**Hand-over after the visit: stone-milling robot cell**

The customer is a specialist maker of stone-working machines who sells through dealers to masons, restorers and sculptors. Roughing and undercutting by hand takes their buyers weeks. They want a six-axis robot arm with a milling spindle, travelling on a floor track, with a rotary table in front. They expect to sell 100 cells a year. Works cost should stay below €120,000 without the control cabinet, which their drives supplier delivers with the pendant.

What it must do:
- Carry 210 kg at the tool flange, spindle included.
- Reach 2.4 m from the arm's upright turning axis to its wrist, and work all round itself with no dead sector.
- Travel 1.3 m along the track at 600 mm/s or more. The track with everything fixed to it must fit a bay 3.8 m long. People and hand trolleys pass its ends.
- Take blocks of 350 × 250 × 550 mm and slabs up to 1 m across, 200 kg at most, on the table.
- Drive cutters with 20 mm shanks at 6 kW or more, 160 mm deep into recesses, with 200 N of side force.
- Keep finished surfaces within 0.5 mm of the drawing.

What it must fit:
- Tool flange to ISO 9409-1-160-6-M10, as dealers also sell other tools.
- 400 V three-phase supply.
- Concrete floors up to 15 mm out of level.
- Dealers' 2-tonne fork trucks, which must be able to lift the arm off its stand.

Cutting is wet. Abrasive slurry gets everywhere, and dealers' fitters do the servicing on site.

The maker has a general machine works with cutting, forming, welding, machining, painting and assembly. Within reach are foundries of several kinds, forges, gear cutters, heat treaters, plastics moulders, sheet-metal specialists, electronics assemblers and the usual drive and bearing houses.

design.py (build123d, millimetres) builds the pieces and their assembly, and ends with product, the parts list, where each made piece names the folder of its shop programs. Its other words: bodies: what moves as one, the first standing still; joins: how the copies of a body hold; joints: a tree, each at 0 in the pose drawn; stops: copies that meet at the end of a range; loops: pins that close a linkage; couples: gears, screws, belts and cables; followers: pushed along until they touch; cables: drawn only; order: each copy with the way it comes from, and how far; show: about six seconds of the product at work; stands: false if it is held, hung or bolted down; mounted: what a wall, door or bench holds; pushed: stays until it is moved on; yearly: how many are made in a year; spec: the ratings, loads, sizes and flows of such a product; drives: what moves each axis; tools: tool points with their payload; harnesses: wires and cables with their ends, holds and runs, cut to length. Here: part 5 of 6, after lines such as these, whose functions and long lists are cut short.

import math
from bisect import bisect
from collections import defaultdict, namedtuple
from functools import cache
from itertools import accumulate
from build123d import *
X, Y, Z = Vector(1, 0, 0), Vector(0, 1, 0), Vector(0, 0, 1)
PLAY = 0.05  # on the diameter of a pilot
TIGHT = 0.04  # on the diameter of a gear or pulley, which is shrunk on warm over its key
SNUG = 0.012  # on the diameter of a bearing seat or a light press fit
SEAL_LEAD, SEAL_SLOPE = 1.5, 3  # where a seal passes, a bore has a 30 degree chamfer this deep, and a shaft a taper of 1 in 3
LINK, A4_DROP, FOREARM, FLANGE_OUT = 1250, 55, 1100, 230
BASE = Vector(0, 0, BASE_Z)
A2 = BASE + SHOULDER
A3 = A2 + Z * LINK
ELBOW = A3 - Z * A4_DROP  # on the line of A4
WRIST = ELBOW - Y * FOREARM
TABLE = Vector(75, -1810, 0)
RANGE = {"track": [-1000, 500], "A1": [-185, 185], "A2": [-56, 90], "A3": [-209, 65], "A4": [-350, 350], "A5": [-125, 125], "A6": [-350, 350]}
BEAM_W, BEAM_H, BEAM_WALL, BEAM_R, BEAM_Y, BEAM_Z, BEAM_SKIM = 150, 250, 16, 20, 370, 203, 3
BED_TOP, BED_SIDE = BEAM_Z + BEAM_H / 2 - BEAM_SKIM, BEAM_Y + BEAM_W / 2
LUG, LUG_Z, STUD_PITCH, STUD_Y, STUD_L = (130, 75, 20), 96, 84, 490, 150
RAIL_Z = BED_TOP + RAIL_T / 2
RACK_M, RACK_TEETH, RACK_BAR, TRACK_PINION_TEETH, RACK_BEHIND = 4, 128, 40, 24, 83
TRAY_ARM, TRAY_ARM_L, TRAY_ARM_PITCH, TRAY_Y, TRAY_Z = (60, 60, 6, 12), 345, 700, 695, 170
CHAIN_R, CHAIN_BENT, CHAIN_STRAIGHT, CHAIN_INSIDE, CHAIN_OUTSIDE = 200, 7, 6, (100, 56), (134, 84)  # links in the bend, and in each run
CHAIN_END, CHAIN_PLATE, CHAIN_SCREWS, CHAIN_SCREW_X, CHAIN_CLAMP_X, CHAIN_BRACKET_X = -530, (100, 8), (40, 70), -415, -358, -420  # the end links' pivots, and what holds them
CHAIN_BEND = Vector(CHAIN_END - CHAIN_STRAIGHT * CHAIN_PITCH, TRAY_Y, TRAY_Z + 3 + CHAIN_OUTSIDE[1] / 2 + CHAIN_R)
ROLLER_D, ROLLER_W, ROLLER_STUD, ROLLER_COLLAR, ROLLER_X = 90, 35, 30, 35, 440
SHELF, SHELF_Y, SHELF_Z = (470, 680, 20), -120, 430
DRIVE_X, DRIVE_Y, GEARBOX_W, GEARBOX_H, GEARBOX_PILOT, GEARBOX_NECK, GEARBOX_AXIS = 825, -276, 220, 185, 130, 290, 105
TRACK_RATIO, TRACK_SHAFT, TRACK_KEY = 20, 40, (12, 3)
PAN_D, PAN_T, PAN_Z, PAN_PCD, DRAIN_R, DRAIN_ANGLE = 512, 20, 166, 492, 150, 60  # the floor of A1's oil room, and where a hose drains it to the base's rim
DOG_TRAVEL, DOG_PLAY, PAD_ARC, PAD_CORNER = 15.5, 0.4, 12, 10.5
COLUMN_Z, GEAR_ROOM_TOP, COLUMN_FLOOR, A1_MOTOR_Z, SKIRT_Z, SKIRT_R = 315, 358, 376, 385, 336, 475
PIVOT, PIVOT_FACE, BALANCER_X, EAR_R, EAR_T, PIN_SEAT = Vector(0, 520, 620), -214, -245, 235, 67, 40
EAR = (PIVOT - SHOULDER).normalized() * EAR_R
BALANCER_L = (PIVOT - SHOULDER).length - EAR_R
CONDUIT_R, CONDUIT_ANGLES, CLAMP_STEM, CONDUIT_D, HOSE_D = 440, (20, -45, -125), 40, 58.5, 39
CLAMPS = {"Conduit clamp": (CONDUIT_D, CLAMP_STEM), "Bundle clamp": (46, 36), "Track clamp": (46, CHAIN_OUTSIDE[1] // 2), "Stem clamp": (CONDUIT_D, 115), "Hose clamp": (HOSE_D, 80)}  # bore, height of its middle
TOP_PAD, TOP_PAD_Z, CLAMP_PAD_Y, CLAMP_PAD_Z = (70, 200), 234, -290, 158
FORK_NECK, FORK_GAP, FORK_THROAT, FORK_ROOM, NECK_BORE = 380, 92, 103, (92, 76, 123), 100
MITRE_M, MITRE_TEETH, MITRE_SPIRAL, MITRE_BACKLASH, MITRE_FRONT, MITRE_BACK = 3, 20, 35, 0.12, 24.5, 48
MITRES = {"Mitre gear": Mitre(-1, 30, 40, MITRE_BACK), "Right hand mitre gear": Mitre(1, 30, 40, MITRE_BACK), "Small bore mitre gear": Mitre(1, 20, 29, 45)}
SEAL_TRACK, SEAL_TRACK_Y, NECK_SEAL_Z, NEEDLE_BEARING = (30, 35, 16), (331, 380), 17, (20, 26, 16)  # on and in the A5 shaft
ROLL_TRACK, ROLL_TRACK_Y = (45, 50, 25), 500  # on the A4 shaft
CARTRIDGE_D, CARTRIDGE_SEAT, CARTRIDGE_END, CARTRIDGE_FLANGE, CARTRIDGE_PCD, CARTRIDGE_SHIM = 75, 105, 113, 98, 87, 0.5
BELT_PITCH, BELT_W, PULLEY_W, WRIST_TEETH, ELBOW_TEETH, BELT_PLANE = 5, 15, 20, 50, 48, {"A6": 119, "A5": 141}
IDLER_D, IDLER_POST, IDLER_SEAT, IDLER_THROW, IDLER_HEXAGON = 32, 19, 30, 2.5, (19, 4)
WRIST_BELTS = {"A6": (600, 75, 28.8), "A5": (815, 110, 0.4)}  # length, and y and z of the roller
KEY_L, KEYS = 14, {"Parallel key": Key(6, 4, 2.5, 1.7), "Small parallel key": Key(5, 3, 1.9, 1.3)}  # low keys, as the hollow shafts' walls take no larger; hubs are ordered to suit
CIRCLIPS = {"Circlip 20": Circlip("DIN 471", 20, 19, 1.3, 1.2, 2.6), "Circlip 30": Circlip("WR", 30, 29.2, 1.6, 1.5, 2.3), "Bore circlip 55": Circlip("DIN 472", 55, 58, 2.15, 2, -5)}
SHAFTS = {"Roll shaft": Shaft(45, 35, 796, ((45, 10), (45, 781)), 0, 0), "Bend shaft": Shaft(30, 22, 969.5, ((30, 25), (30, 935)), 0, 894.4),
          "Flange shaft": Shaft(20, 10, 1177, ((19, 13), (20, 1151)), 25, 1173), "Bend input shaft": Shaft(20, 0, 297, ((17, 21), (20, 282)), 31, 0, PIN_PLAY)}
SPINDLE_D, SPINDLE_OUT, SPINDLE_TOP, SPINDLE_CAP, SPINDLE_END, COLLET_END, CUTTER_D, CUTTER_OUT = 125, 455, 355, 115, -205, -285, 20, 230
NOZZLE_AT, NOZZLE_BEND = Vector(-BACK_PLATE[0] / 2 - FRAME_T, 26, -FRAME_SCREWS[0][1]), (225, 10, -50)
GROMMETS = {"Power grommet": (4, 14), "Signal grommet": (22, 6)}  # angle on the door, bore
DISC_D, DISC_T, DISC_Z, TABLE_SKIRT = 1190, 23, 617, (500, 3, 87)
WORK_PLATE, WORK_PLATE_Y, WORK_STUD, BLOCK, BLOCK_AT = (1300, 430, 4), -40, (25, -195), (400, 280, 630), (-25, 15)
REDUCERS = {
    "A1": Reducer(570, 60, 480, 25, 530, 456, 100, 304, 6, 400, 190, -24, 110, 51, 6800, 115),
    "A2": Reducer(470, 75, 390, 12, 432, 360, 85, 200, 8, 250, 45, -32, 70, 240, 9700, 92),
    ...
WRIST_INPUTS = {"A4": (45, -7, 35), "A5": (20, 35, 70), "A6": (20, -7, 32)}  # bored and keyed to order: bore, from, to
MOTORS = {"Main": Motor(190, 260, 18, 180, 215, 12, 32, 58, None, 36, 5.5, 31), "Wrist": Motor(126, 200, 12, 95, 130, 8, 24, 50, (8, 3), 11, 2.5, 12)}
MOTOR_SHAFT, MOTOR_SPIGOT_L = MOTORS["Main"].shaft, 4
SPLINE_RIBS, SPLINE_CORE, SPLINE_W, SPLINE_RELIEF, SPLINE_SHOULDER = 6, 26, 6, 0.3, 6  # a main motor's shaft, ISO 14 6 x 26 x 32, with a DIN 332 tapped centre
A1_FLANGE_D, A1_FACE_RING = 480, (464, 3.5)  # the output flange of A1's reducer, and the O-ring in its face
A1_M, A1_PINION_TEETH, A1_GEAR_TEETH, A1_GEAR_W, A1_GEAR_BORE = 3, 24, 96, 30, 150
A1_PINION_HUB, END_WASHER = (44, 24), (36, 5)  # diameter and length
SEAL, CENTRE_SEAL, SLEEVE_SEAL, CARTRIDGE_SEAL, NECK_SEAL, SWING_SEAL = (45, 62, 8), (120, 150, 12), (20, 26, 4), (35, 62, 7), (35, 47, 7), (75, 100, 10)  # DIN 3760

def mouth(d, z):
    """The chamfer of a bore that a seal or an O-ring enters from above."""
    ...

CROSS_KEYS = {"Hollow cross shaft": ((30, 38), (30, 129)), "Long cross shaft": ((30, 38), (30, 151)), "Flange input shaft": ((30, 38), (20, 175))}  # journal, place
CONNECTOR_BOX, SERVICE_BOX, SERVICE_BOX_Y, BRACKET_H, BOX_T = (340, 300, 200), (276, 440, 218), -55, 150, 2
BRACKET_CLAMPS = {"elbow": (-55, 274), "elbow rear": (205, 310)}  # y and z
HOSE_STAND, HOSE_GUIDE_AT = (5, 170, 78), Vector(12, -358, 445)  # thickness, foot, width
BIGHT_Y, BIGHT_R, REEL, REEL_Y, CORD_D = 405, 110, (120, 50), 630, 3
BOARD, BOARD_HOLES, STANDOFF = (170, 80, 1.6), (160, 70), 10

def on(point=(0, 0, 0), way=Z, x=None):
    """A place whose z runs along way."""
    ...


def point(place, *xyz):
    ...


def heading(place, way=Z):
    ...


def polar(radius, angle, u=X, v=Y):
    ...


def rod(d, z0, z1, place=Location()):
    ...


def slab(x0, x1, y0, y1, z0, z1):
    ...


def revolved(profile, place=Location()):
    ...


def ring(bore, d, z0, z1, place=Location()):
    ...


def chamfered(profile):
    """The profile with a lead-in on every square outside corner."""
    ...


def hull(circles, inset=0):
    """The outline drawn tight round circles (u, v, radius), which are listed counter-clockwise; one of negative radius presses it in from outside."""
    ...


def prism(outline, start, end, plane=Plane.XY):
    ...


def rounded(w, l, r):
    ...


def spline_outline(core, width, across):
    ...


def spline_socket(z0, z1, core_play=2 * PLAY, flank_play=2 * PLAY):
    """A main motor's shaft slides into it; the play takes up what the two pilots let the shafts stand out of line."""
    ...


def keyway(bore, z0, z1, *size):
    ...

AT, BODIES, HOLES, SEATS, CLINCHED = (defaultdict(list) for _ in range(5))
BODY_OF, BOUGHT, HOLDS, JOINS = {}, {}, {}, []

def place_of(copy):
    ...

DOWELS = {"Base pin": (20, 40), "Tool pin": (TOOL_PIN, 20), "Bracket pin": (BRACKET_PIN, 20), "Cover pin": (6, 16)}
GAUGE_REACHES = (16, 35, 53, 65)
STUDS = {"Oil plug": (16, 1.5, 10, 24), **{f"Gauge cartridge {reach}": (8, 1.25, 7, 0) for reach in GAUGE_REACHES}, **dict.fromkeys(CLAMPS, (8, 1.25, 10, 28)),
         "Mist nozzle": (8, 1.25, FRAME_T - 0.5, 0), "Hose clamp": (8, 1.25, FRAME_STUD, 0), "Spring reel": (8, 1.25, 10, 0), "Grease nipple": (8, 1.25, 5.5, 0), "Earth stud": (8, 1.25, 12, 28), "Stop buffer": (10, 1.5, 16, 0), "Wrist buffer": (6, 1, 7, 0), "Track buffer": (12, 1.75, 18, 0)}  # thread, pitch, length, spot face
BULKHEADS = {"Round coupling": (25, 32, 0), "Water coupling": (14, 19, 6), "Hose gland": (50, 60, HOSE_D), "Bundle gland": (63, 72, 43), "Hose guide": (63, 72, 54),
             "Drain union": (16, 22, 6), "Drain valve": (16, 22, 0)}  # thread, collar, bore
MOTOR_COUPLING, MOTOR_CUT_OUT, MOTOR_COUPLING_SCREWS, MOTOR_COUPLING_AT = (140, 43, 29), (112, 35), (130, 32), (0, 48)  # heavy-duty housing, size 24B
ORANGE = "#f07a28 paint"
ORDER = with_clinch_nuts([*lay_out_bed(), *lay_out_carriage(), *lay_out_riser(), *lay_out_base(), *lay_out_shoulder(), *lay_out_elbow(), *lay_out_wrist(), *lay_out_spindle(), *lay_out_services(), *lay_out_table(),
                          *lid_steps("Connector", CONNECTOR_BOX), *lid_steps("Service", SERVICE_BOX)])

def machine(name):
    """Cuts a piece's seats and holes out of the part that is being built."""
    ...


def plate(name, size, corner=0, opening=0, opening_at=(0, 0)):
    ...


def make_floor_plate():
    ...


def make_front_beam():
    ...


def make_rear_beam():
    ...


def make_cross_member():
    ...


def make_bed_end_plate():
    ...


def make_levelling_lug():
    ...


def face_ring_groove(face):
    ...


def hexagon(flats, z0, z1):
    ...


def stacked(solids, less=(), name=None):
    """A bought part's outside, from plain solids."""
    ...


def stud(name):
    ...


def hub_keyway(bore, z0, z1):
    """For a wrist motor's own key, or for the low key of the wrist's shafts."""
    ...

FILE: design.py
def make_bulkhead(name):
    thread, collar, bore = BULKHEADS[name]
    return stacked([rod(thread, -16, 20), rod(collar, 0, 6)], [rod(bore, -16, 20)] if bore else [])


def make_hose_guide():
    thread, collar, bore = (d / 2 for d in BULKHEADS["Hose guide"])
    return stacked([revolved([(thread - 1, -16), (thread, -16), (thread, 0), (collar, 0), (collar, 20), (collar - 2, 20), (bore, 9, 20), (bore, -10, 10)])])


def make_spring_reel():
    """Its cord leaves the nose along -y."""
    d, height = REEL
    return stacked([stud("Spring reel"), revolved([(0, 0), (d / 2, 0), (d / 2, height, 10), (0, height)]), rod(20, 0, d / 2 + 10, on(Z * HOSE_D / 2, -Y))])


def make_bulkhead_nut(name):
    thread, collar, _ = BULKHEADS[name]
    return stacked([hexagon(collar - 2, -6, 0)], [rod(thread, -10, 0)])


def make_board_standoff():
    return stacked([hexagon(5.5, 0, STANDOFF)], name="Board standoff")


def make_grommet(name):
    r = GROMMETS[name][1] / 2
    return stacked([revolved([(r, -6), (10, -6), (10.8, -2.4), (10, -2.4), (10, 0), (13, 0), (12, 5), (r, 5)])])


def make_levelling_foot():
    return stacked([revolved([(0, 0), (65, 0), (65, 26, 14), (18, 40), (8, 40), (8, 180), (0, 180)])])


def make_g_clamp_frame():
    with BuildPart() as part:
        with BuildSketch(Plane.XZ):
            with Locations((58, -22)):
                RectangleRounded(140, 156, 30)
            with Locations((30, -22)):
                RectangleRounded(160, 120, 16, mode=Mode.SUBTRACT)
        extrude(amount=6, both=True)
        add([rod(26, DISC_T + WORK_PLATE[2], 50), rod(26, -101, -76)])
        add(rod(12, -110, -70), mode=Mode.SUBTRACT)
    return part.part


def make_g_clamp_screw():
    return stacked([rod(26, -8, 0), rod(12, -160, -8), rod(7, -40, 40, on((0, 0, -152), Y))])


def make_work_stud():
    return stacked([rod(16, -70, 0)])


def make_foam_block():
    return plate("Foam block", BLOCK, corner=6)


def raced(d, z0, z1, middle, play=0):
    return revolved([(0, z0 - play), (d / 2 + play, z0 - play), (d / 2 + play, middle - 6 - play), (d / 2 + 4 + play, middle - 6 - play), (d / 2 + 4 + play, middle + 6 + play),
                     (d / 2 + play, middle + 6 + play), (d / 2 + play, z1 + play), (0, z1 + play)])


def make_reducer_case(axis):
    unit = REDUCERS[axis]
    with BuildPart() as part:
        add(revolved(chamfered([(0, 0), (unit.case_d / 2, 0), (unit.case_d / 2, unit.case_l), (0, unit.case_l)])))
        if unit.pilot_d:
            add(revolved(chamfered([(0, -unit.pilot_l), (unit.pilot_d / 2, -unit.pilot_l), (unit.pilot_d / 2, 1), (0, 1)])))
            add(ring(unit.pilot_d - 4, unit.pilot_d + 1, -5.5, -2), mode=Mode.SUBTRACT)
        add(raced(unit.out_d, -unit.pilot_l, unit.case_l, unit.case_l / 2, PLAY), mode=Mode.SUBTRACT)
        machine(f"{axis} reducer case")
    return part.part


def make_reducer_o_ring(axis):
    with BuildPart() as part:
        with Locations((0, 0, -3.75)):
            Torus(REDUCERS[axis].pilot_d / 2 - 1, 1.25)
    return part.part


def make_reducer_output(axis):
    unit = REDUCERS[axis]
    top = unit.out_z + unit.spigot_l
    with BuildPart() as part:
        add(raced(unit.out_d, 1 - unit.pilot_l, unit.out_z, unit.case_l / 2))
        add(revolved(chamfered([(0, 5), (unit.spigot_d / 2, 5), (unit.spigot_d / 2, top), (0, top)])))
        if axis == "A1":
            add(rod(A1_FLANGE_D, unit.case_l + 10, unit.out_z))
            add(face_ring_groove(unit.out_z), mode=Mode.SUBTRACT)
        add(raced(unit.in_d, unit.in_from, top if axis in ("A1", "A4", "A5") else unit.in_to, unit.case_l / 2, PLAY), mode=Mode.SUBTRACT)
        machine(f"{axis} reducer output")
    return part.part


def make_reducer_input(axis):
    unit = REDUCERS[axis]
    with BuildPart() as part:
        add(raced(unit.in_d, unit.in_from, unit.in_to, unit.case_l / 2))
        if axis == "A1":
            add(rod(A1_GEAR_BORE, unit.in_to, unit.in_to + 10))
            Hole(65)
        elif axis in WRIST_INPUTS:
            bore, z0, z1 = WRIST_INPUTS[axis]
            add(rod(bore - SNUG, z0, z1), mode=Mode.SUBTRACT)
            add(keyway(bore, z0, z1), mode=Mode.SUBTRACT)
        else:
            add(spline_socket(unit.in_from, unit.in_from + 52), mode=Mode.SUBTRACT)
        if axis == "A4":
            floor = unit.in_to - SEAL_LEAD - NECK_SEAL[2]
            Hole(19)
            add(revolved([(0, floor), (NECK_SEAL[1] / 2, floor), *mouth(NECK_SEAL[1], unit.in_to)[::-1], (0, unit.in_to)]), mode=Mode.SUBTRACT)
        machine(f"{axis} reducer input")
    return part.part


def motor_sockets(kind):
    """Mouth and way out of the power and the resolver socket."""
    size = MOTORS[kind]
    if kind == "Main":
        return [(Vector(x, size.side / 2 + 18, 60 - size.length), Z) for x in (-24, 24)]
    return [(Vector(-size.side / 2 - 16, 0, z - size.length), -X) for z in (75, 35)]


def make_motor_stator(kind):
    size = MOTORS[kind]
    side, length = size.side, size.length
    with BuildPart() as part:
        for z0, z1, flats, diagonal in ((-size.flange, 0, side, 1.32 * side), (-0.62 * length, -size.flange, side - 10, size.pcd - 3 * size.screw),
                                        (14 - length, -0.62 * length, side - 4, size.pcd - 2.4 * size.screw), (4 - length, 14 - length, side - 24, size.pcd - 4 * size.screw)):
            with BuildSketch(Plane.XY.offset(z0)):
                Rectangle(flats, flats)
                Rectangle(diagonal, diagonal, rotation=45, mode=Mode.INTERSECT)
            extrude(amount=z1 - z0)
        add([rod(size.spigot, 0, MOTOR_SPIGOT_L), rod(0.3 * side, -length, 4 - length)])
        for socket, way in motor_sockets(kind):
            add(rod(26, -34, 0, on(socket, way)))
            if kind == "Main":
                add(rod(24, -30, 0, on(socket - Z * 20, Y)))
        add(rod(0.6 * side, 16 - length, -size.flange), mode=Mode.SUBTRACT)
        add(rod(36 + 2 * PLAY, 8 - length, MOTOR_SPIGOT_L), mode=Mode.SUBTRACT)
        machine(f"{kind} motor stator")
    return part.part


def make_motor_rotor(kind):
    size = MOTORS[kind]
    core = [rod(36, 8 + PLAY - size.length, 0), rod(0.6 * size.side - 2, -0.6 * size.length, -size.flange - PLAY)]
    end = rod(size.shaft, 0, size.shaft_l)
    if size.key:
        return stacked([*core, end, keyway(size.shaft, 10, size.shaft_l - 3, *size.key)])
    return stacked([*core, rod(size.shaft, 0, SPLINE_SHOULDER), end & prism(spline_outline(SPLINE_CORE, SPLINE_W, 2 * size.shaft), SPLINE_SHOULDER, size.shaft_l)], name="Main motor rotor")


def make_motor_brake(kind):
    size = MOTORS[kind]
    return stacked([ring(37, 0.6 * size.side, -0.8 * size.length, -0.62 * size.length)])


def make_motor_resolver(kind):
    size = MOTORS[kind]
    return stacked([ring(37, 56, 16 - size.length, 34 - size.length)])


GEARBOX_INPUT = on((0, GEARBOX_NECK, GEARBOX_AXIS), -Y)


def make_track_gearbox_case():
    side = MOTORS["Main"].side
    return stacked([prism(rounded(GEARBOX_W + 30, GEARBOX_W + 30, 14), 0, 25), prism(rounded(GEARBOX_W, GEARBOX_W, 36), 25, GEARBOX_H - 12), rod(GEARBOX_W - 8, 25, GEARBOX_H), rod(GEARBOX_PILOT, -60, 0),
                    rod(170, 0, GEARBOX_NECK - 90, GEARBOX_INPUT * Pos(0, -12, 0)), GEARBOX_INPUT * prism(rounded(side, side, 12), 0, 70)],
                   [raced(55, -60, 150, 20, PLAY), GEARBOX_INPUT * raced(45, 0, GEARBOX_NECK - 29, 100, PLAY), rod(MOTORS["Main"].spigot + PLAY, 0, 5, GEARBOX_INPUT)], "Track gearbox case")


def make_track_gearbox_output():
    end = BED_TOP + 4 - SHELF_Z - SHELF[2]
    return stacked([raced(55, end + 36, 150, 20), rod(TRACK_SHAFT, end, 0), keyway(TRACK_SHAFT, end + 2, end + 34, *TRACK_KEY)])


def make_track_gearbox_input():
    return stacked([GEARBOX_INPUT * raced(45, 8, GEARBOX_NECK - 29, 100)], [GEARBOX_INPUT * spline_socket(0, 60)])


def balancer_eye(z, d):
    return revolved([(20, -30.5), (24.5, -30.5), (24.5, -20), (d / 2, -20), (d / 2, 20), (24.5, 20), (24.5, 30.5), (20, 30.5)], on((0, 0, z), X))


def make_balancer_cylinder():
    """Oil cylinder with a manifold, two nitrogen accumulators and a gauge; z runs from its pivot toward the link."""
    bottles = [revolved([(0, 190), (54, 190, 45), (54, 350, 36), (16, 350), (16, 380), (0, 380)], Pos(0, y, 0)) for y in (-108, 108)]
    return stacked([balancer_eye(0, 90), rod(38, 28, 60), revolved([(0, 55), (49, 55, 8), (49, 460), (32, 460), (32, 480), (0, 480)]), prism(rounded(60, 262, 10), 375, 415), *bottles, rod(44, 415, 435, Pos(0, 100, 0))],
                   [rod(63, 90, 450), rod(36 + 2 * PLAY, 450, 480)])


def make_balancer_rod():
    return stacked([rod(63 - 2 * PLAY, 100, 150), rod(36, 150, BALANCER_L - 27), balancer_eye(BALANCER_L, 72)])


def make_pulley(teeth, bore, kind="Pulley", turn=0, collar=0):
    """turn is the angle from the keyway to the first groove; a trapped pulley has a collar that reaches to its bearing."""
    r = teeth * BELT_PITCH / (2 * math.pi) - 0.57
    with BuildPart() as part:
        with BuildSketch(Plane.XY.offset(1.5)):
            Circle(r)
            with PolarLocations(r, teeth, turn):
                Polygon((0.3, -1.9), (0.3, 1.9), (-2.2, 1.1), (-2.2, -1.1), align=None, mode=Mode.SUBTRACT)
        extrude(amount=PULLEY_W - 3)
        rim = 2 * r + (7 if kind == "Pulley" else -5)
        add([rod(rim, 0, 1.5), rod(rim, PULLEY_W - 1.5, PULLEY_W)])
        if kind == "Hub pulley":
            add(rod(bore + 20, -PULLEY_W, 0))
        if collar:
            add(rod(bore + 4, -collar, 0))
        Hole((bore if collar else bore - TIGHT) / 2)
        add(hub_keyway(bore, -PULLEY_W, PULLEY_W), mode=Mode.SUBTRACT)
    return part.part


def make_belt(teeth, span, axis=None):
    """The cord lies on the pitch line, 1.2 under the belt's back."""
    r = teeth * BELT_PITCH / (2 * math.pi)
    wheels = [(0, 0, r), (span, 0, r)] + ([(*WRIST_BELTS[axis][1:], -IDLER_D / 2 - 1.2)] if axis else [])
    cord = hull(wheels)
    count, first = round(cord.length / BELT_PITCH), cord.param_at_point((-r, 0, 0))
    shares = [((first + (k + along / BELT_PITCH) / count) % 1, deep) for k in range(count) for along, deep in ((-1.6, 0.53), (-0.85, 2.5), (0.85, 2.5), (1.6, 0.53))]
    inside = Wire.make_polygon([cord @ share + Z.cross(cord % share) * deep for share, deep in shares])
    with BuildPart() as part:
        extrude(Plane.XY.offset(-BELT_W / 2) * Face(hull(wheels, -1.2), [inside]), amount=BELT_W, dir=Z, clean=False)
    return part.part


SPINDLE_PORTS = [Vector(0, 25, SPINDLE_TOP + 14), Vector(-32, -22, SPINDLE_TOP + 14), Vector(32, -22, SPINDLE_TOP + 14)]  # power, water in, water out


def make_spindle_body():
    r, top = SPINDLE_D / 2, SPINDLE_TOP - SPINDLE_CAP
    return stacked([revolved([(0, SPINDLE_END - 30), (36, SPINDLE_END - 30), (40, SPINDLE_END - 8), (r - 6, SPINDLE_END - 8), (r, SPINDLE_END), (r, top), (0, top)])], [raced(45, SPINDLE_END - 30, top - 20, SPINDLE_END + 30, PLAY)])


def make_spindle_cap():
    r, foot = SPINDLE_D / 2, SPINDLE_TOP - SPINDLE_CAP
    return stacked([revolved([(0, foot), (r, foot), (r, SPINDLE_TOP, 8), (0, SPINDLE_TOP)]), *(rod(d, -15, 0, Pos(port)) for port, d in zip(SPINDLE_PORTS, (26, 14, 14)))])


def make_spindle_rotor():
    """Its nose takes an ER32 collet, DIN 6499: an 8 degree seat and an M40x1.5 thread."""
    return stacked([raced(45, COLLET_END + 30, SPINDLE_TOP - SPINDLE_CAP - 20, SPINDLE_END + 30), rod(40, COLLET_END + 12, COLLET_END + 30)],
                   [revolved([(0, 10), (16.3, 10), (10, 55), (0, 55)], Pos(0, 0, COLLET_END))])


def make_collet():
    slits = [Rot(0, 0, 45 * k) * slab(0, 20, -0.5, 0.5, *((-1, 34) if k % 2 else (6, 41))) for k in range(8)]
    return stacked([revolved([(CUTTER_D / 2 - 0.01, 0), (12, 0), (16.5, 8), (16.3, 10), (12.1, 40), (CUTTER_D / 2 - 0.01, 40)])], slits)


def make_collet_nut():
    return stacked([revolved([(12, 0), (21, 0), (25, 5), (25, 23), (20, 23), (20, 8), (16.5, 8)])], [Rot(0, 0, 60 * k) * slab(22.5, 26, -3, 3, 0, 14) for k in range(6)])


def make_mist_nozzle():
    """A valve block with a bent tube, whose last straight aims at the cutter's tip; x runs down toward the cutter."""
    bend, aim = Vector(NOZZLE_BEND), Vector(NOZZLE_AT.Z - COLLET_END + CUTTER_OUT, NOZZLE_AT.Y, NOZZLE_AT.X + CUTTER_D / 2)
    with BuildPart() as part:
        with BuildLine():
            FilletPolyline((0, 0, 12), (135, 0, 12), bend, bend + (aim - bend).normalized() * 40, radius=30)
        with BuildSketch(Plane.YZ):
            with Locations((0, 12)):
                Circle(4)
        sweep()
        add([slab(-15, 15, -11, 11, 0, 24), stud("Mist nozzle"), rod(14, 0, 28, on((0, 0, 12), -X))])
    return part.part


def make_cutter():
    with BuildSketch(Plane.XY.offset(-CUTTER_OUT)) as lands:
        Circle(CUTTER_D / 2 - 0.1)
        with PolarLocations(CUTTER_D / 2, 2):
            Circle(6, mode=Mode.SUBTRACT)
    return stacked([Solid.extrude_linear_with_rotation(lands.sketch.face(), (0, 0, -CUTTER_OUT), (0, 0, CUTTER_OUT - 30), 900), rod(CUTTER_D, -30, 50)])


# ======== Materials, bought parts and motion

S235, S355, DC01, IRON, ALLOY, GEAR_STEEL, SHAFTING = "mild steel S235", "structural steel S355", "steel DC01", "ductile iron", "aluminium 6061-T6", "case-hardening steel 16MnCr5", "hardened shaft steel"
BLACK, BED_GREY, BOX_GREY = "black paint", "#272d30 paint", "#b4b4be paint"
MADE = {name: {"folder": name.lower().replace(" ", "_"), "material": material, "finish": finish} for material, finish, names in (
    (S235, BED_GREY, ("Front beam", "Rear beam", "Cross member", "Bed end plate", "End guard", "Tray arm", "Chain tray", "Chain bracket", "Buffer plate", "Rail strap", "Datum vane", "Foot shim")),
    (S355, BED_GREY, ("Levelling lug",)),
    (S235, "#77727a paint", ("Floor plate",)),
    (S235, "#5c6684 paint", ("Work plate",)),
    (S235, ORANGE, ("Carriage deck", "Carriage cheek", "Carriage end", "Drive shelf", "Shelf rib", "Guide wiper", "Striker", "Riser foot flange", "Riser head flange", "Riser half shell", "Guide gusset",
                    "Table foot plate", "Table pedestal", "Table door", "Table disc")),
    (S355, ORANGE, ("Roller plate", "Guide bar")),
    (S355, BLACK, ("A1 stop plate", "A1 stop keeper", "A2 stop block", "A3 stop block")),
    (S235, BLACK, ("Fork pocket", "Pocket plate", "Clamp stand", "Hose stand", "Box bracket", "Coupling bracket", "Table skirt", "Table top plate")),
    (DC01, BLACK, ("Base cover", "Connector box", "Connector box side", "Connector lid", "Hose tray")),
    (DC01, BOX_GREY, ("Service box", "Service box side", "Service lid")),
    (S235, BOX_GREY, ("Gland plate",)),
    (IRON, ORANGE, ("Base frame", "Rotating column", "Link arm", "Wrist fork", "Swing body")),
    ("aluminium A356", ORANGE, ("Forearm",)),
    (ALLOY, ORANGE, ("Rail wiper", "Motor plate", "Wrist housing", "Belt cover", "A5 cover")),
    (ALLOY, "aluminium", ("Spindle frame", "Spindle saddle", "Spindle clamp", "A1 oil pan", "A4 seal carrier", "Table seal carrier")),
    (ALLOY, BLACK, ("Motor lantern", "Spindle adapter", "Spindle back plate")),
    (GEAR_STEEL, "steel", ("Track pinion",)),
    ("alloy steel 42CrMo4", "steel", ("A1 pinion", "A1 centre gear")),
    (S355, "blackened steel", ("Bearing retainer",)),
    (SHAFTING, "ground steel", SHAFTS),
    ("steel C45", "ground steel", ("Rail",)),
    ("steel C45", "phosphated steel", ("Rack",)),
    ("steel C45", "blackened steel", ("Notch post", "Gauge arm")),
    ("steel C45", "steel", ("Bearing cartridge", "Neck sleeve", "Cable guard tube")),
    ("alloy steel 42CrMo4", "blackened steel", ("A1 stop dog", "Balancer pin", "Tool flange", *CROSS_KEYS)),
    ("FR4", "green", ("Resolver board",)),
) for name in names}


def sold(name, as_, material, finish, grams, **more):
    BOUGHT[name] = {"bought": as_, "material": material, "finish": finish, "grams": grams, **more}


def thread(male, d, pitch, z0, z1):
    return [{"male": male, "d": d, "pitch": pitch, "from": [0, 0, z0], "to": [0, 0, z1]}]


BOUGHT.update({"Levelling stud": {"bought": f"ROD M20x{STUD_L}"}, "Work stud": {"bought": "ROD M16x70"}, "Sunk screw M6x30": {"bought": "ISO10642 M6x30", "finish": "blackened steel"},
               "Sunk screw M8x25": {"bought": "ISO10642 M8x25", "finish": "zinc steel"},
               **{f"Nut M{size}": {"bought": f"ISO4032 M{size}"} for size in (8, 16, 20)},
               **{name: {"bought": f"ISO2338 {d}x{length}"} for name, (d, length) in DOWELS.items()}})
BOUGHT["Screw M8x70"]["finish"] = ORANGE  # the screws of A5's cover are painted over with the wrist
sold("Stud roller", "stud-type track roller NUKRE 90 with eccentric collar, M30x1.5", "bearing steel", "ground steel", 1970, threads=thread(True, ROLLER_STUD, 1.5, 36, 63))
sold("Roller nut", "thin nut M30x1.5", "steel", "blackened steel", 110, threads=thread(False, ROLLER_STUD, 1.5, 0, 15))
for name, key in KEYS.items():
    sold(name, f"parallel key DIN 6885-3 A {key.w} x {key.h} x {KEY_L}", "steel C45", "steel", key.w * key.h / 10)
sold("Shaft seal", "rotary shaft seal 45 x 62 x 8, type A, FKM", "rubber FKM", "black rubber", 22)
sold("Centre seal", "rotary shaft seal 120 x 150 x 12, type A, FKM", "rubber FKM", "black rubber", 130)
sold("Sleeve seal", "rotary shaft seal 20 x 26 x 4, FKM", "rubber FKM", "black rubber", 2)
sold("Cartridge seal", "rotary shaft seal 35 x 62 x 7, type A, FKM", "rubber FKM", "black rubber", 24)
sold("Neck seal", "rotary shaft seal 35 x 47 x 7, type A, FKM", "rubber FKM", "black rubber", 10)
sold("Swing seal", "rotary shaft seal 75 x 100 x 10, type AS with dust lip, FKM", "rubber FKM", "black rubber", 55)
sold("Roll seal", "rotary shaft seal 50 x 68 x 8, type A, FKM", "rubber FKM", "black rubber", 25)
for name, size, grams in (("Seal track", SEAL_TRACK, 29), ("Roll seal track", ROLL_TRACK, 69)):
    sold(name, "inner ring {} x {} x {} for shaft seals, hardened and plunge-ground, with lead-ins, bored for a shrink fit on h6".format(*size), "bearing steel", "ground steel", grams)
sold("Needle bearing", "drawn cup needle bearing HK2016, 20 x 26 x 16, greased", "bearing steel", "ground steel", 16)
for name, clip in CIRCLIPS.items():
    sold(name, f"circlip {clip.standard} {clip.seat} x {clip.t}", "spring steel", "blackened steel", round(clip.seat ** 2 / 310, 1), flexible=True)
# At 3100 rpm the mitre gears' teeth run at 9.7 m/s, and carry 20 N m at most
for name, gear in MITRES.items():
    sold(name, f"ground spiral mitre gear m{MITRE_M}, {MITRE_TEETH} teeth, {MITRE_SPIRAL} degrees {'right' if gear.hand > 0 else 'left'} hand, case-hardened, 45 N m, 25 m/s; hub bored to {gear.bore}, faced and keyed to order",
         "steel", "ground steel", 210)
sold("A1 face ring", "O-ring 460 x 3.5, FKM", "rubber FKM", "black rubber", 26)
sold("Cartridge shim", "laminated peel shim 76 x 98 x 0.5", "stainless steel", "stainless steel", 11)
sold("Connector gasket", "closed-cell EPDM foam gasket 336 x 296 x 3", "foam", "black rubber", 12)
sold("Service gasket", "closed-cell EPDM foam gasket 272 x 436 x 3", "foam", "black rubber", 13)
for part, material, finish, grams in (("hub 19", "steel", "steel", 210), ("hub 24", "steel", "steel", 170), ("spider", "TPU", "green plastic", 7)):
    sold("Coupling " + part, f"{part} for backlash-free jaw coupling size 19, 21 N m", material, finish, grams)
sold("Vent plug", "sealing plug 8 x 10, NBR", "rubber NBR", ORANGE, 0.5)  # painted over with its casting
sold("End washer", "countersunk shaft end washer {} x {} for M8".format(*END_WASHER), "steel", "blackened steel", 34)
sold("Shaft cap", "sealing cap 22 x 7, NBR over a steel cup", "rubber NBR", "black rubber", 4)
sold("Shaft plug", "sealing plug 11 x 10, NBR", "rubber NBR", "black rubber", 1)
sold("Roller cap", "sealing cap 32 x 7, NBR over a steel cup", "rubber NBR", "black rubber", 7)
sold("Drain union", "push-in union 12 mm, M16x1.5", "brass", "nickel", 38, threads=thread(True, 16, 1.5, 0, -16))
sold("Drain valve", "capped oil drain valve M16x1.5, with a 12 mm push-in tail", "brass", "nickel", 55, threads=thread(True, 16, 1.5, 0, -16))
sold("Wiper felt", "oiled felt strip 4 x 50 x 115", "felt", "grey felt", 8)
sold("Guide felt", "oiled felt strip 4 x 8 x 35", "felt", "grey felt", 0.4)
sold("Grease nipple", "lubricating nipple DIN 71412 A, M8", "steel", "zinc steel", 5)
sold("Earth stud", "earthing stud M8 with nut and contact washer", "brass", "brass", 18)
for axis in BELT_PLANE:
    sold(f"{axis} tension roller", f"eccentric tension roller {IDLER_D} x 17, {BELT_PLANE[axis] + 18.5 + IDLER_HEXAGON[1] - CARTRIDGE_SEAT} high", "steel", "ground steel", 2 * BELT_PLANE[axis] - 155)
sold("Track buffer", "rubber buffer 100 x 80, 800 J, M12 stud", "rubber", "black rubber", 950)
for part, grams in (("lower run", 1700), ("upper run", 3300)):
    sold("Energy chain " + part, "energy chain 100 x 56 inside, bend radius 200, 19 links with snap-open crossbars, and two end links", "PA6-GF30", "black plastic", grams)
sold("Stop buffer", "solid polyurethane buffer 63 x 40, 95 Shore A, M10 stud", "rubber", "black rubber", 220)
sold("Wrist buffer", "solid polyurethane buffer 20 x 10, 95 Shore A, M6 stud", "rubber", "black rubber", 9)
sold("A1 stop pad", "solid polyurethane buffer block 70 x 70 x 48, 95 Shore A, cut to order", "rubber", "black rubber", 275)
sold("Oil plug", "magnetic taper screw plug DIN906 M16x1.5, coated with thread sealant", "steel", "zinc steel", 12)
for reach in GAUGE_REACHES:
    sold(f"Gauge cartridge {reach}", f"mastering gauge cartridge M8 with sprung pin, reach {reach}", "stainless steel", "stainless steel", 20 + reach // 10)
for name, (bore, stem) in CLAMPS.items():
    sold(name, f"hinged conduit clamp {bore} x {stem}, M8 stud", "PA6-GF30", "black plastic", bore + stem // 2)
sold("Hose clamp", "hinged conduit clamp {} x {} with trumpet, M8 stud".format(*CLAMPS["Hose clamp"]), "PA6-GF30", "black plastic", 170)
sold("Spring reel", f"spring cord reel {REEL[0]} x {REEL[1]}, 40 N over 1.5 m, M8 stud, with an eye that lies in a groove of the conduit", "steel", BLACK, 900)
sold("Mist nozzle", "coolant nozzle with needle valve, 8 mm push-in, M8 stud", "brass", "nickel", 220)
sold("Board standoff", "female hexagon standoff M3 x 10", "brass", "brass", 2)
for name, (_, bore) in GROMMETS.items():
    sold(name, f"strain-relief grommet {bore} x 20", "rubber", "black rubber", 4)
sold("Levelling foot", "machine mount 130, M16 stud, 1500 kg", "steel", "#e8a818 paint", 2200, threads=thread(True, 16, 2, 40, 180))
sold("G clamp frame", "deep-throat G clamp 100", "cast steel", "#2c403c paint", 700, threads=thread(False, 12, 1.75, -76, -101))
sold("G clamp screw", "deep-throat G clamp 100", "steel", "blackened steel", 190, threads=thread(True, 12, 1.75, -140, -8))
sold("Foam block", "polystyrene foam block 400 x 280 x 630", "foam", "white plastic", 2100, prop=True)
for name, (d, pitch, length, _) in STUDS.items():
    BOUGHT[name]["threads"] = thread(True, d, pitch, 0, -length)

for name, as_, finish, grams in (("Round coupling", "M23 bulkhead connector, 630 V 28 A", "nickel", 90), ("Bundle gland", "split multi-cable gland M63, IP65", "black plastic", 110),
                                 ("Water coupling", "push-in bulkhead union 8 mm", "nickel", 30), ("Hose gland", f"conduit gland M50 for conduit {HOSE_D}", "black plastic", 40),
                                 ("Hose guide", f"sliding bush M50 with flared mouths for conduit {HOSE_D}", "black plastic", 40)):
    sold(name, as_, "brass", finish, grams, threads=thread(True, BULKHEADS[name][0], 1.5, 0, -16))
    sold(name + " nut", f"panel nut M{BULKHEADS[name][0]}x1.5", "brass", "nickel", grams // 6, threads=thread(False, BULKHEADS[name][0], 1.5, 0, -6))
sold("Motor coupling", "modular heavy-duty bulkhead connector, size 24B, with gasket: six modules of six poles, 690 V, 40 A power contacts", "aluminium", "aluminium", 420)
for part, finish, grams in (("case", BLACK, 32000), ("output", "steel", 6000), ("input", "steel", 3000)):
    sold("Track gearbox " + part, f"bevel planetary gearbox, {TRACK_RATIO} to 1, 640 N m, 1000 N m peak", "steel", finish, grams)
# The counterbalance pulls 19 kN with the link upright and 27 kN with it level, where it gives 6200 N m; with the full payload 6500 N m at most are left to A2's drive.
for part, finish, grams in (("cylinder", BLACK, 34000), ("rod", "chrome", 7000)):
    sold("Balancer " + part, "hydropneumatic counterbalance cylinder 63/36 x 300 with bearing eyes, two 0.9 litre accumulators, 90 bar retracted", "steel", finish, grams)
for part, finish, grams in (("body", "steel", 30000), ("cap", BLACK, 3000), ("rotor", "steel", 6000)):
    sold("Spindle " + part, "water-cooled spindle motor 125, 380 V, 7.5 kW and 8 N m at 9000 rpm, 18000 rpm at most, ER32", "steel", finish, grams)
BOUGHT["Spindle rotor"]["threads"] = thread(True, 40, 1.5, COLLET_END + 30, COLLET_END + 12)
sold("Collet", "ER32 spring collet 20, DIN 6499 B", "spring steel", "ground steel", 85)
sold("Collet nut", "ER32 clamping nut M40x1.5", "steel", "blackened steel", 150, threads=thread(False, 40, 1.5, 23, 8))
# The cutter would whirl at 19000 rpm; the inverter holds it to its own top speed, under half of that.
sold("Cutter", "long two-flute solid carbide cutter 20 x 280, diamond-coated, 9000 rpm at most", "tungsten carbide", "ground steel", 970)
for name, entry in BOUGHT.items():
    for bore in (b for b in HOLES[name] if b.pitch):
        entry.setdefault("threads", []).append({"male": False, "d": bore.d, "pitch": bore.pitch, "from": bore.at, "to": tuple(Vector(bore.at) + Vector(bore.along) * bore.depth)})


def hinge(name, parent, body, at, axis):
    return {"name": name, "type": "hinge", "on": parent, "moves": body, "at": tuple(at), "axis": tuple(axis), **({"range": RANGE[name]} if name in RANGE else {})}


def runs(body, parent, copy, axis):
    """The hinge of a shaft or rotor, on that copy's axis."""
    return hinge(body, parent, body, place_of(copy).position, axis)


def geared(body, axis, sign=1, joint=None):
    return {"follows": body, "drive": joint or axis, "ratio": sign * REDUCERS[axis].ratio, "between": [f"{axis} reducer input-1", f"{axis} reducer output-1"], "unit": True}


def driven(joint, kind, number, rated, speed, **more):
    return {"joint": joint, "by": [f"{kind} motor stator-{number}", f"{kind} motor rotor-{number}"], "rated": rated, "peak": round(1.8 * rated), "speed": speed, "brake": True, **more}


JOINTS = [
    {"name": "track", "type": "slide", "on": "bed", "moves": "carriage", "at": (0, 0, RAIL_Z), "axis": tuple(X), "range": RANGE["track"]},
    hinge("A1", "carriage", "column", BASE + Z * COLUMN_Z, Z),
    hinge("A2", "column", "link", A2, X),
    hinge("A3", "link", "forearm", A3, X),
    hinge("A4", "forearm", "fork", WRIST + Y * FORK_NECK, -Y),
    hinge("A5", "fork", "swing", WRIST, X),
    hinge("A6", "swing", "flange", WRIST - Y * FLANGE_OUT, -Y),
    hinge("table", "bed", "table", TABLE + Z * DISC_Z, Z),
    runs("spindle", "flange", "Spindle rotor-1", -Z),
    runs("track pinion", "carriage", "Track pinion-1", Z),
    runs("track rotor", "carriage", "Main motor rotor-1", Y),
    runs("A1 input", "column", "A1 centre gear-1", Z),
    runs("A1 rotor", "column", "Main motor rotor-2", Z),
    runs("A2 rotor", "column", "Main motor rotor-3", X),
    runs("A3 rotor", "forearm", "Main motor rotor-4", X),
    runs("table rotor", "bed", "Main motor rotor-5", Z),
    runs("roll shaft", "forearm", "Roll shaft-1", -Y),
    runs("A4 rotor", "forearm", "Wrist motor rotor-1", -Y),
    runs("A5 input", "fork", "Bend input shaft-1", X),
    runs("A5 cross shaft", "fork", "Long cross shaft-1", X),
    runs("bend shaft", "fork", "Right hand mitre gear-1", -Y),
    runs("A5 rotor", "forearm", "Wrist motor rotor-2", -Y),
    runs("A6 input", "swing", "Flange input shaft-1", -Y),
    runs("A6 sleeve", "swing", "Hollow cross shaft-2", X),
    runs("A6 cross shaft", "fork", "Hollow cross shaft-1", X),
    runs("flange shaft", "fork", "Small bore mitre gear-1", -Y),
    {**hinge("A1 dog", "carriage", "A1 dog", Z * place_of("A1 stop dog-1").position.Z, Z), "range": [-DOG_TRAVEL, DOG_TRAVEL]},
    hinge("balancer", "column", "balancer", BASE + PIVOT + X * BALANCER_X, X),
    {"name": "balancer rod", "type": "slide", "on": "balancer", "moves": "balancer rod", "at": tuple(BASE + PIVOT + X * BALANCER_X), "axis": tuple(-EAR.normalized()), "range": [-10, 300]},
]
COUPLES = [
    {"follows": "track pinion", "drive": "track", "ratio": -math.degrees(2 / (RACK_M * TRACK_PINION_TEETH)), "between": ["Track pinion-1", "Rack-1"]},
    {"follows": "track rotor", "drive": "track pinion", "ratio": TRACK_RATIO, "between": ["Track gearbox input-1", "Track gearbox output-1"], "unit": True},
    geared("A1 input", "A1"),
    {"follows": "A1 rotor", "drive": "A1 input", "ratio": -A1_GEAR_TEETH / A1_PINION_TEETH, "between": ["A1 pinion-1", "A1 centre gear-1"]},
    geared("A2 rotor", "A2"),
    geared("A3 rotor", "A3", -1),
    geared("table rotor", "Table", joint="table"),
    geared("roll shaft", "A4"),
    {"follows": "A4 rotor", "drive": "roll shaft", "between": ["Hub pulley 48T bore 24-1", "Pulley 48T bore 45-1"], "belt": "Belt 500 on 48T-1"},
    geared("A5 input", "A5"),
    {"follows": "A5 cross shaft", "drive": "A5 input", "between": ["Plain pulley 50T bore 30-2", "Pulley 50T bore 17-1"], "belt": "Belt 815 on 50T-1"},
    {"follows": "bend shaft", "drive": "A5 cross shaft", "ratio": -1, "between": ["Right hand mitre gear-1", "Mitre gear-2"]},
    {"follows": "A5 rotor", "drive": "bend shaft", "between": ["Plain pulley 48T bore 24-1", "Pulley 48T bore 30-1"], "belt": "Belt 500 on 48T-2"},
    geared("A6 input", "A6"),
    {"follows": "A6 sleeve", "drive": "A6 input", "ratio": 1, "between": ["Mitre gear-3", "Right hand mitre gear-2"]},
    {"follows": "A6 cross shaft", "drive": "A6 sleeve", "between": ["Pulley 50T bore 30-1", "Plain pulley 50T bore 30-1"], "belt": "Belt 600 on 50T-1"},
    {"follows": "flange shaft", "drive": "A6 cross shaft", "ratio": 1, "between": ["Small bore mitre gear-1", "Mitre gear-1"]},
]
# Rated: motor torque times ratio at 80 to 85 per cent, or the reducer's rating where that is less. The track is held lower by its current limit.
DRIVES = [
    driven("track", "Main", 1, 8800, 750),
    driven("A1", "Main", 2, 6200, 86),
    driven("A2", "Main", 3, 7300, 84),
    driven("A3", "Main", 4, 6800, 84),
    driven("A4", "Wrist", 1, 1600, 100),
    driven("A5", "Wrist", 2, 1450, 110, **{"with": "A4"}),
    driven("A6", "Wrist", 3, 890, 184, **{"with": "A4"}),  # its motor turns with A5 too
    driven("table", "Main", 5, 4300, 60),
    {"joint": "spindle", "by": ["Spindle body-1", "Spindle rotor-1"], "rated": 8, "peak": 12, "speed": 108000},  # 8 N m up to 9000 rpm, from where it falls to 4 at 18000
]
SHOW = [
    {"move": {"track": -250, "A2": 33.8, "A3": 36.4, "A5": -70.2, "spindle": 720}, "seconds": 1.8},
    {"move": {"track": 300, "spindle": 2160}, "seconds": 1.2, "steady": True},
    {"move": {"table": 180, "A1": -6, "spindle": 4320}, "seconds": 3, "steady": True},
    {"move": {"track": 480, "A1": 4, "A2": 33, "A3": 36, "A4": 20, "A5": -70, "A6": -55, "spindle": 5400}, "seconds": 1.2},
    {"move": {"track": 0, "A1": 0, "A2": 0, "A3": 0, "A4": 0, "A5": 0, "A6": 0, "spindle": 6120}, "seconds": 1.8},
]


# ======== Wiring
# The cabinet holds the drives and the two-channel stop circuit, which cuts them and drops the brakes.
# 560 V DC link, 14 kVA: eight servo drives; without end 18 A each to A1, A2 and A3, 16 A to the table, 13 A to the track, 6 A each to A4, A5, A6, on the motor cables.
# A main motor gives 2 N m for each ampere; above 3000 rpm its drive weakens the field, with up to 5 A. For seconds the drives give 40 A to a main motor and 15 A to a wrist motor.
# 24 V, 8 A: eight brake outputs, 1 A each, on the brake pair of each motor cable.
# 24 V, 0.4 A: the resolver board, on the data cable with its RS-485 pair; the board reads resolvers and winding sensors of A1 to A6.
# Each motor has its PE core; base frame and bed each have a 16 mm2 bonding wire on a stud of their own.
# Resolvers of track and table go to the cabinet's own inputs.
# 380 V inverter, 15 A: the spindle, whose thermal switch is on the pair of its cable. Hoses: cooling flow, return, and water for the nozzle.

RESOLVER_NETS = ("EXC_P", "EXC_N", "SIN{}_P", "SIN{}_N", "COS{}_P", "COS{}_N", "TEMP{}", "GND", "SCREEN")  # four twisted pairs, and the screen's drain wire
DATA_NETS = ("+24V", "GND", "DATA_A", "DATA_B", "SCREEN")
SIGNAL_COLOURS = ("white", "brown", "green", "yellow", "grey", "pink", "blue", "red", "black")
CONDUIT, HOSE_PACK = "conduit 44", "conduit 29"
HOSES = (1, 2, 3)
PLUG_TURN = {"A4": -30, "A5": 35, "A6": 0}  # by how much the wrist motors' angled plugs lean back from upright
FEEDS = {axis: feed for feed, axes in (((18, 4, 14), "A1 A2 A3"), ((16, 4, 14), "table"), ((15, 4, 14), "spindle"), ((13, 4, 14), "track"), ((6, 1, 8.8), "A4 A5 A6")) for axis in axes.split()}  # amps, mm2, across
BONDING = "16 mm2 green-yellow flex"


def plug(copy, at, out, by, **more):
    return {"on": copy, "by": by, "at": tuple(point(place_of(copy), at)), "out": tuple(heading(place_of(copy), out)), **more}


def coupling(copy, by, inside=False, **more):
    return plug(copy, *((Z * -16, -Z) if inside else (Z * (MOTOR_COUPLING[2] if by == "heavy-duty" else 20), Z)), by, **more)


def motor_ends(axis):
    stator = next(d["by"][0] for d in DRIVES if d["joint"] == axis)
    power, resolver = motor_sockets(stator.split()[0])
    how = {"keyed": "axis label", **({"exit": tuple(polar(1, PLUG_TURN[axis], Z, Y))} if axis in PLUG_TURN else {})}
    return {f"{axis} power": plug(stator, *power, "M23 6", **how), f"{axis} resolver": plug(stator, *resolver, "M17 9", **how)}


def earth_end(stud):
    return plug(stud, Z * 4, X, "ring M8", row=tuple(heading(place_of(stud))), mm2=16)


def open_end(at, out):
    return {"by": "open", "at": tuple(at), "out": tuple(out)}


def breakout(at, along):
    return {"at": at, "along": tuple(Vector(along).normalized())}


def held(*names):
    return {name: HOLDS[name] for name in names}


def power_cores(axis, first=0):
    """Pinned as an M23 5+PE servo plug is: U 1, V 2, the leading earth contact in the third place, the brake on 4 and 5, W 6."""
    amps, size, _ = FEEDS[axis]
    pair = ("thermal 1", "thermal 2", 0.01) if axis == "spindle" else ("brake +", "brake -", 1)
    cores = (("U", "black", size, amps), ("V", "brown", size, amps), ("PE", "green-yellow", size, 0), (pair[0], "red", 1, pair[2]), (pair[1], "blue", 1, pair[2]), ("W", "grey", size, amps))
    return [[f"{axis} {net}", str(first + pin), str(pin), f"{colour} {mm2} mm2", load] for pin, (net, colour, mm2, load) in enumerate(cores, 1)]


def power_cable(axis, start, end, first=0):
    _, size, d = FEEDS[axis]
    return {"kind": f"6x{size} screened robot cable", "d": d, "from": start, "to": end, "cores": power_cores(axis, first)}


def torsion_cables(axis, start, end, first=0):
    """A1 twists the arm's harness by 185 degrees over the metre that hangs on its axis, which no cable over 9 mm bears: the thick feeds go as screened single cores and a pair."""
    _, size, d = FEEDS[axis]
    if d < 9:
        return [power_cable(axis, start, end, first)]
    u, v, earth, *pair, w = power_cores(axis, first)
    return [*({"kind": f"1x{size} screened robot cable", "d": 5.8, "from": start, "to": end, "cores": [core]} for core in (u, v, w, earth)),
            {"kind": "2x1 screened robot cable", "d": 6, "from": start, "to": end, "cores": pair}]


def trunk_cable(axes, d):
    """One cable from the cabinet for the motors and brakes of three axes."""
    cores = [[net, pin, pin, *rest] for axis in axes for net, pin, _, *rest in power_cores(axis, 6 * ARM_AXES.index(axis))]
    return {"kind": f"{len(cores)}x{FEEDS[axes[0]][1]} screened robot cable", "d": d, "from": "cabinet", "to": "motors", "cores": cores}


def signal_cable(nets, start, end, first=0):
    return {"kind": f"{len(nets)}x0.14 screened twisted-pair robot cable", "d": 6, "from": start, "to": end, "cores": [[net, str(first + pin), str(pin), SIGNAL_COLOURS[pin - 1], 0.1] for pin, net in enumerate(nets, 1)]}


def resolver_cable(axis, start, first=0):
    nets = [net.format(axis[1]) if axis[0] == "A" else f"{axis} {net.format('')}" for net in RESOLVER_NETS]
    return signal_cable(nets, start, f"{axis} resolver", first)


def hose(start, end):
    return {"kind": "blue PU hose 8x6", "d": 8, "from": start, "to": end}


def covered(cover, *via, **more):
    return {"via": list(via), "cover": cover, **more}


def round_skirt(*angles):
    return [tuple(BASE + polar(CONDUIT_R, a) + Z * (341 + CLAMP_STEM)) for a in angles]


ARM_AXES = [f"A{k}" for k in range(1, 7)]
ARM_HARNESS = {
    "name": "Arm", "after": "Hose gland nut-1",
    "ends": {"motors": coupling("Motor coupling-1", "heavy-duty", True, amps=40, mm2=6, row=tuple(X), fitted_in_place=True), "spindle in": coupling("Round coupling-1", "M23 6", True), "spindle out": coupling("Round coupling-3", "M23 6", exit=tuple(-Y)),
             **{f"water in {k}": coupling(f"Water coupling-{k}", "fitting", True, after="Bundle clamp-1") for k in HOSES}, **{f"water out {k}": coupling(f"Water coupling-{k + 3}", "fitting") for k in HOSES},
             **{f"J{k}": {"board": "Resolver board-1", "ref": f"J{k}", "keyed": "axis label"} for k in range(1, 7)}, **{name: end for axis in ARM_AXES for name, end in motor_ends(axis).items()}},
    "holds": {**held("base", "axis", "skirt 1", "skirt 2", "skirt 3", "link 1", "link 2", "forearm", *BRACKET_CLAMPS), "box": HOLDS["Bundle gland"],
              "wrist motors": breakout((168, 25, 3240), (-0.1, 0.6, -1))},
    "runs": [covered("sleeve", "motors", 224, "box"), covered("sleeve", "spindle in", 255, "box"), *([f"J{k}", 290 + 6 * k, "box"] for k in range(1, 7)),
             covered("sleeve", "box", 163, "base"), *([f"water in {k}", 275 + 40 * k, (-105 - 12 * k, 365 - 18 * k, 1120), (-70, 400, 1110), (-35, 445, 1108), "base"] for k in HOSES),
             covered("sleeve", "base", 2080, (0, 265, 1060), (0, 255, 900), (0, 290, 700), (0, 270, 510), (0, 145, 420), (0, 15, 510), (0, -10, 700), (0, 0, 1080), (0, 0, 1280), (0, 0, 1460), "axis"),
             covered("sleeve", "axis", 615, (-50, 10, 1740), (-110, 40, 1660), (-110, 60, 1550), (-113, 130, 1500), "A1 power"),
             ["axis", 525, (-50, 20, 1730), (-95, 50, 1660), (-100, 65, 1550), (-113, 130, 1510), "A1 resolver"],
             covered("sleeve", "axis", 610, (20, -20, 1760), (60, -90, 1800), (80, -180, 1770), (100, -280, 1690), "A2 power"),
             ["axis", 570, (25, -15, 1760), (68, -90, 1800), (95, -180, 1770), (120, -270, 1700), "A2 resolver"],
             covered(CONDUIT, "axis", 1200, (-10, 50, 1780), (0, 200, 1830), (50, 360, 1730), (180, 420, 1540), (320, 320, 1460), "skirt 1"),
             covered(CONDUIT, "skirt 1", 500, *round_skirt(0, -25), "skirt 2"),
             covered(CONDUIT, "skirt 2", 615, *round_skirt(-70, -100), "skirt 3"),
             covered(CONDUIT, "skirt 3", 920, (-370, -320, 1490), (-430, -370, 1640), (-470, -330, 1850), "link 1"),
             covered(CONDUIT, "link 1", 531, "link 2"),
             covered(CONDUIT, "link 2", 1090, (-480, -320, 2950), (-430, -490, 3170), (-250, -630, 3215), "forearm"),
             covered(CONDUIT, "forearm", 354, (130, -580, 3250), "elbow"),
             covered("sleeve", "elbow", 495, (170, -250, 3260), (130, -180, 3170), (130, -200, 3080), "A3 power"),
             ["elbow", 395, (170, -260, 3250), (145, -200, 3170), "A3 resolver"],
             covered(CONDUIT, "elbow", 264, "elbow rear"), covered(CONDUIT, "elbow rear", 202, "wrist motors"),
             *([start, length, f"{axis} {end}"] for start, axis, lengths in (("elbow", "A4", (372, 408)), ("wrist motors", "A5", (395, 390)), ("wrist motors", "A6", (232, 236))) for end, length in zip(("power", "resolver"), lengths)),
             covered("sleeve", "elbow", 225, "spindle out"), *(["elbow", 135 + 33 * k, f"water out {k}"] for k in HOSES)],
    "cables": [*(cable for k, axis in enumerate(ARM_AXES) for cable in torsion_cables(axis, "motors", f"{axis} power", 6 * k)), *(resolver_cable(axis, "J" + axis[1]) for axis in ARM_AXES),
               *torsion_cables("spindle", "spindle in", "spindle out"), *(hose(f"water in {k}", f"water out {k}") for k in HOSES)],
}
DATA_HARNESS = {
    "name": "Data", "after": "Hose gland nut-1",
    "ends": {"socket": coupling("Round coupling-2", "M23 7", True), "J7": {"board": "Resolver board-1", "ref": "J7"}},
    "runs": [["socket", 250, (-80, 690, 1215), "J7"]],
    "cables": [signal_cable(DATA_NETS, "socket", "J7")],
}
BIGHT = ELBOW + Vector(0, BIGHT_Y, TOP_PAD_Z + BRACKET_H + BOX_T + HOSE_D / 2 + CORD_D)
CORD_EYE = BIGHT + Vector(0, BIGHT_R + 5, 23)
REEL_CORD = {"d": CORD_D, "finish": "black rubber",
             "through": [["forearm", tuple(point(place_of("Spring reel-1"), 0, -REEL[0] / 2 - 10, HOSE_D / 2)), tuple(-Y)],
                         *(["forearm", tuple(CORD_EYE + polar(HOSE_D / 2, a, Y, Z)), tuple(polar(1, a + 90, Y, Z))] for a in range(60, 361, 60))]}
SPINDLE_HARNESS = {
    "name": "Spindle", "after": "Hose gland nut-1",
    "ends": {"supply": coupling("Round coupling-3", "M23 6", True, exit=tuple(-Y), fitted_in_place=True), **{f"water {k}": coupling(f"Water coupling-{k + 3}", "fitting", True) for k in HOSES},
             **{name: plug("Spindle cap-1", port, Z, by) for name, port, by in zip(("motor", "port 1", "port 2"), SPINDLE_PORTS, ("lead", "fitting", "fitting"))},
             "port 3": plug("Mist nozzle-1", Vector(-28, 0, 12), -X, "fitting")},
    "holds": {"gland": HOLDS["Hose gland"], **held("spindle"), "tunnel": breakout((10, -380, 3315), -Y), "top": breakout((-170, -1918, 3340), (0.2, 0, 1))},
    "runs": [["supply", 185, "tunnel"], *([f"water {k}", 70 + 40 * k, "tunnel"] for k in HOSES), covered("sleeve", "tunnel", 475, (5, -500, 3320), (-15, -565, 3400), (-50, -560, 3500), "gland"),
             covered(HOSE_PACK, "gland", 3395, (-108, -210, 3485), *(tuple(BIGHT + polar(BIGHT_R, a)) for a in range(180, -1, -45)), (80, -350, 3440), (22, -590, 3458), tuple(ELBOW + HOSE_GUIDE_AT),
                     (-40, -830, 3430), (-170, -900, 3280), (-220, -1028, 2987), (-220, -1292, 2760), (-195, -1540, 2800), (-175, -1710, 2895), "spindle"),
             covered(HOSE_PACK, "spindle", 492, (-168, -1945, 3020), (-168, -1960, 3170), "top"),
             ["top", 320, (-130, -1900, 3450), (-50, -1885, 3465), "motor"], ["top", 250, (-130, -1925, 3430), (-70, -1927, 3445), "port 1"], ["top", 350, (-120, -1935, 3465), (-20, -1935, 3470), "port 2"],
             ["spindle", 235, (-150, -1915, 3010), (-112, -1890, 3045), "port 3"]],
    "cables": [power_cable("spindle", "supply", "motor"), *(hose(f"water {k}", f"port {k}") for k in HOSES)],
}
CHAIN_TURN = [tuple(CHAIN_BEND + polar(CHAIN_R, a, -Z, -X)) for a in range(0, 181, 45)]
TRACK_HARNESS = {
    "name": "Track",
    "ends": {"motors": coupling("Motor coupling-1", "heavy-duty", amps=40, mm2=6, exit=tuple(-Z)), "spindle": coupling("Round coupling-1", "M23 6", exit=tuple(-Z)), "data": coupling("Round coupling-2", "M23 7", exit=tuple(-Z)),
             **{f"water {k}": coupling(f"Water coupling-{k}", "fitting") for k in HOSES}, **motor_ends("track"), "earth": earth_end("Earth stud-2"), "cabinet": open_end((1850, TRAY_Y, 30), -X)},
    "holds": held("chain foot", "chain head"),
    "runs": [covered("ties", "cabinet", 2240, (1640, TRAY_Y, 110), (1420, TRAY_Y, TRAY_Z + 30), (400, TRAY_Y, TRAY_Z + 28), "chain foot"),
             {"via": ["chain foot", round(2 * (CHAIN_CLAMP_X - CHAIN_BEND.X) + math.pi * CHAIN_R), *CHAIN_TURN, "chain head"], "chain": True},
             ["chain head", 730, (-170, 760, 690), (-15, 875, 900), "motors"], ["chain head", 665, (-220, 760, 690), (-105, 880, 900), "spindle"], ["chain head", 720, (-250, 760, 700), (-145, 880, 950), "data"],
             *(["chain head", 765 + 20 * k, (-230, 700, 720), (-190 - 25 * k, 640 - 25 * k, 1000), (-180 - 45 * k, 590 - 22 * k, 1130), f"water {k}"] for k in HOSES),
             *(["chain head", length, (0, 660, 600), (400, 420, 590), (620, 120, 650), (740, 60, 668), f"track {end}"] for end, length in (("power", 1520), ("resolver", 1565))),
             ["chain head", 770, (-270, 690, 720), (-350, 570, 900), (-410, 460, 1080), "earth"]],
    "cables": [trunk_cable(ARM_AXES[:3], 23.3), trunk_cable(ARM_AXES[3:], 13.9),
               signal_cable(DATA_NETS, "cabinet", "data", 40), power_cable("spindle", "cabinet", "spindle", 50), power_cable("track", "cabinet", "track power", 60), resolver_cable("track", "cabinet", 70),
               *(hose("cabinet", f"water {k}") for k in HOSES)],
    "wires": [["PE", "cabinet.80", "earth.1", BONDING]],
}
BED_HARNESS = {
    "name": "Bed earth",
    "ends": {"earth": earth_end("Earth stud-1"), "cabinet": open_end((1750, BEAM_Y, 20), -X)},
    "runs": [["earth", 350, (1500, BEAM_Y, 40), "cabinet"]],
    "wires": [["PE", "cabinet.1", "earth.1", BONDING]],
}
DRAIN_HARNESS = {
    "name": "A1 drain", "after": "Drain valve-1",
    "ends": {"pan": coupling("Drain union-1", "fitting"), "valve": coupling("Drain valve-1", "fitting", True)},
    "runs": [["pan", 340, tuple(BASE + polar(170, DRAIN_ANGLE) + Z * 62), tuple(BASE + polar(250, DRAIN_ANGLE) + Z * 36), "valve"]],
    "cables": [{"kind": "black PU hose 12x9", "d": 12, "from": "pan", "to": "valve"}],
}


def table_harness(end, grommet, side, lengths, floor, cable):
    """A cable from the table's motor, out through the door and across the floor."""
    inside = [tuple(TABLE + Vector(p)) for p in ((-130, side * 90, 430), (-130, side * 160, 330), (-60, side * 130, 190), (100, side * 45 + 15, 158))]
    return {"name": f"Table {end}", "after": "Signal grommet-1", "ends": {f"table {end}": {**motor_ends("table")[f"table {end}"], "fitted_in_place": True}, "cabinet": open_end(floor[-1], (Vector(floor[-2]) - Vector(floor[-1])).normalized())}, "holds": held(grommet),
            "runs": [[f"table {end}", lengths[0], *inside, grommet, lengths[1], *floor[:-1], "cabinet"]], "cables": [cable]}


HARNESSES = [ARM_HARNESS, DATA_HARNESS, SPINDLE_HARNESS, TRACK_HARNESS, BED_HARNESS, DRAIN_HARNESS,
             table_harness("power", "Power grommet", -1, (780, 1548), [(560, -1760, 110), (800, -1655, 45), (1070, -1540, 10), (1750, -1255, 8)], power_cable("table", "cabinet", "table power")),
             table_harness("resolver", "Signal grommet", 1, (770, 1533), [(540, -1675, 110), (780, -1585, 45), (1070, -1475, 8), (1750, -1225, 6)], resolver_cable("table", "cabinet"))]


def copies(name, piece):
    return [place * piece for place in AT[name]]


if __name__ == "__main__":
    assembly = Compound(children=[
        *copies("Floor plate", make_floor_plate()),  # Floor plate
        *copies("Front beam", make_front_beam()),  # Front beam
        *copies("Rear beam", make_rear_beam()),  # Rear beam
        *copies("Cross member", make_cross_member()),  # Cross member
        *copies("Bed end plate", make_bed_end_plate()),  # Bed end plate
        *copies("Levelling lug", make_levelling_lug()),  # Levelling lug
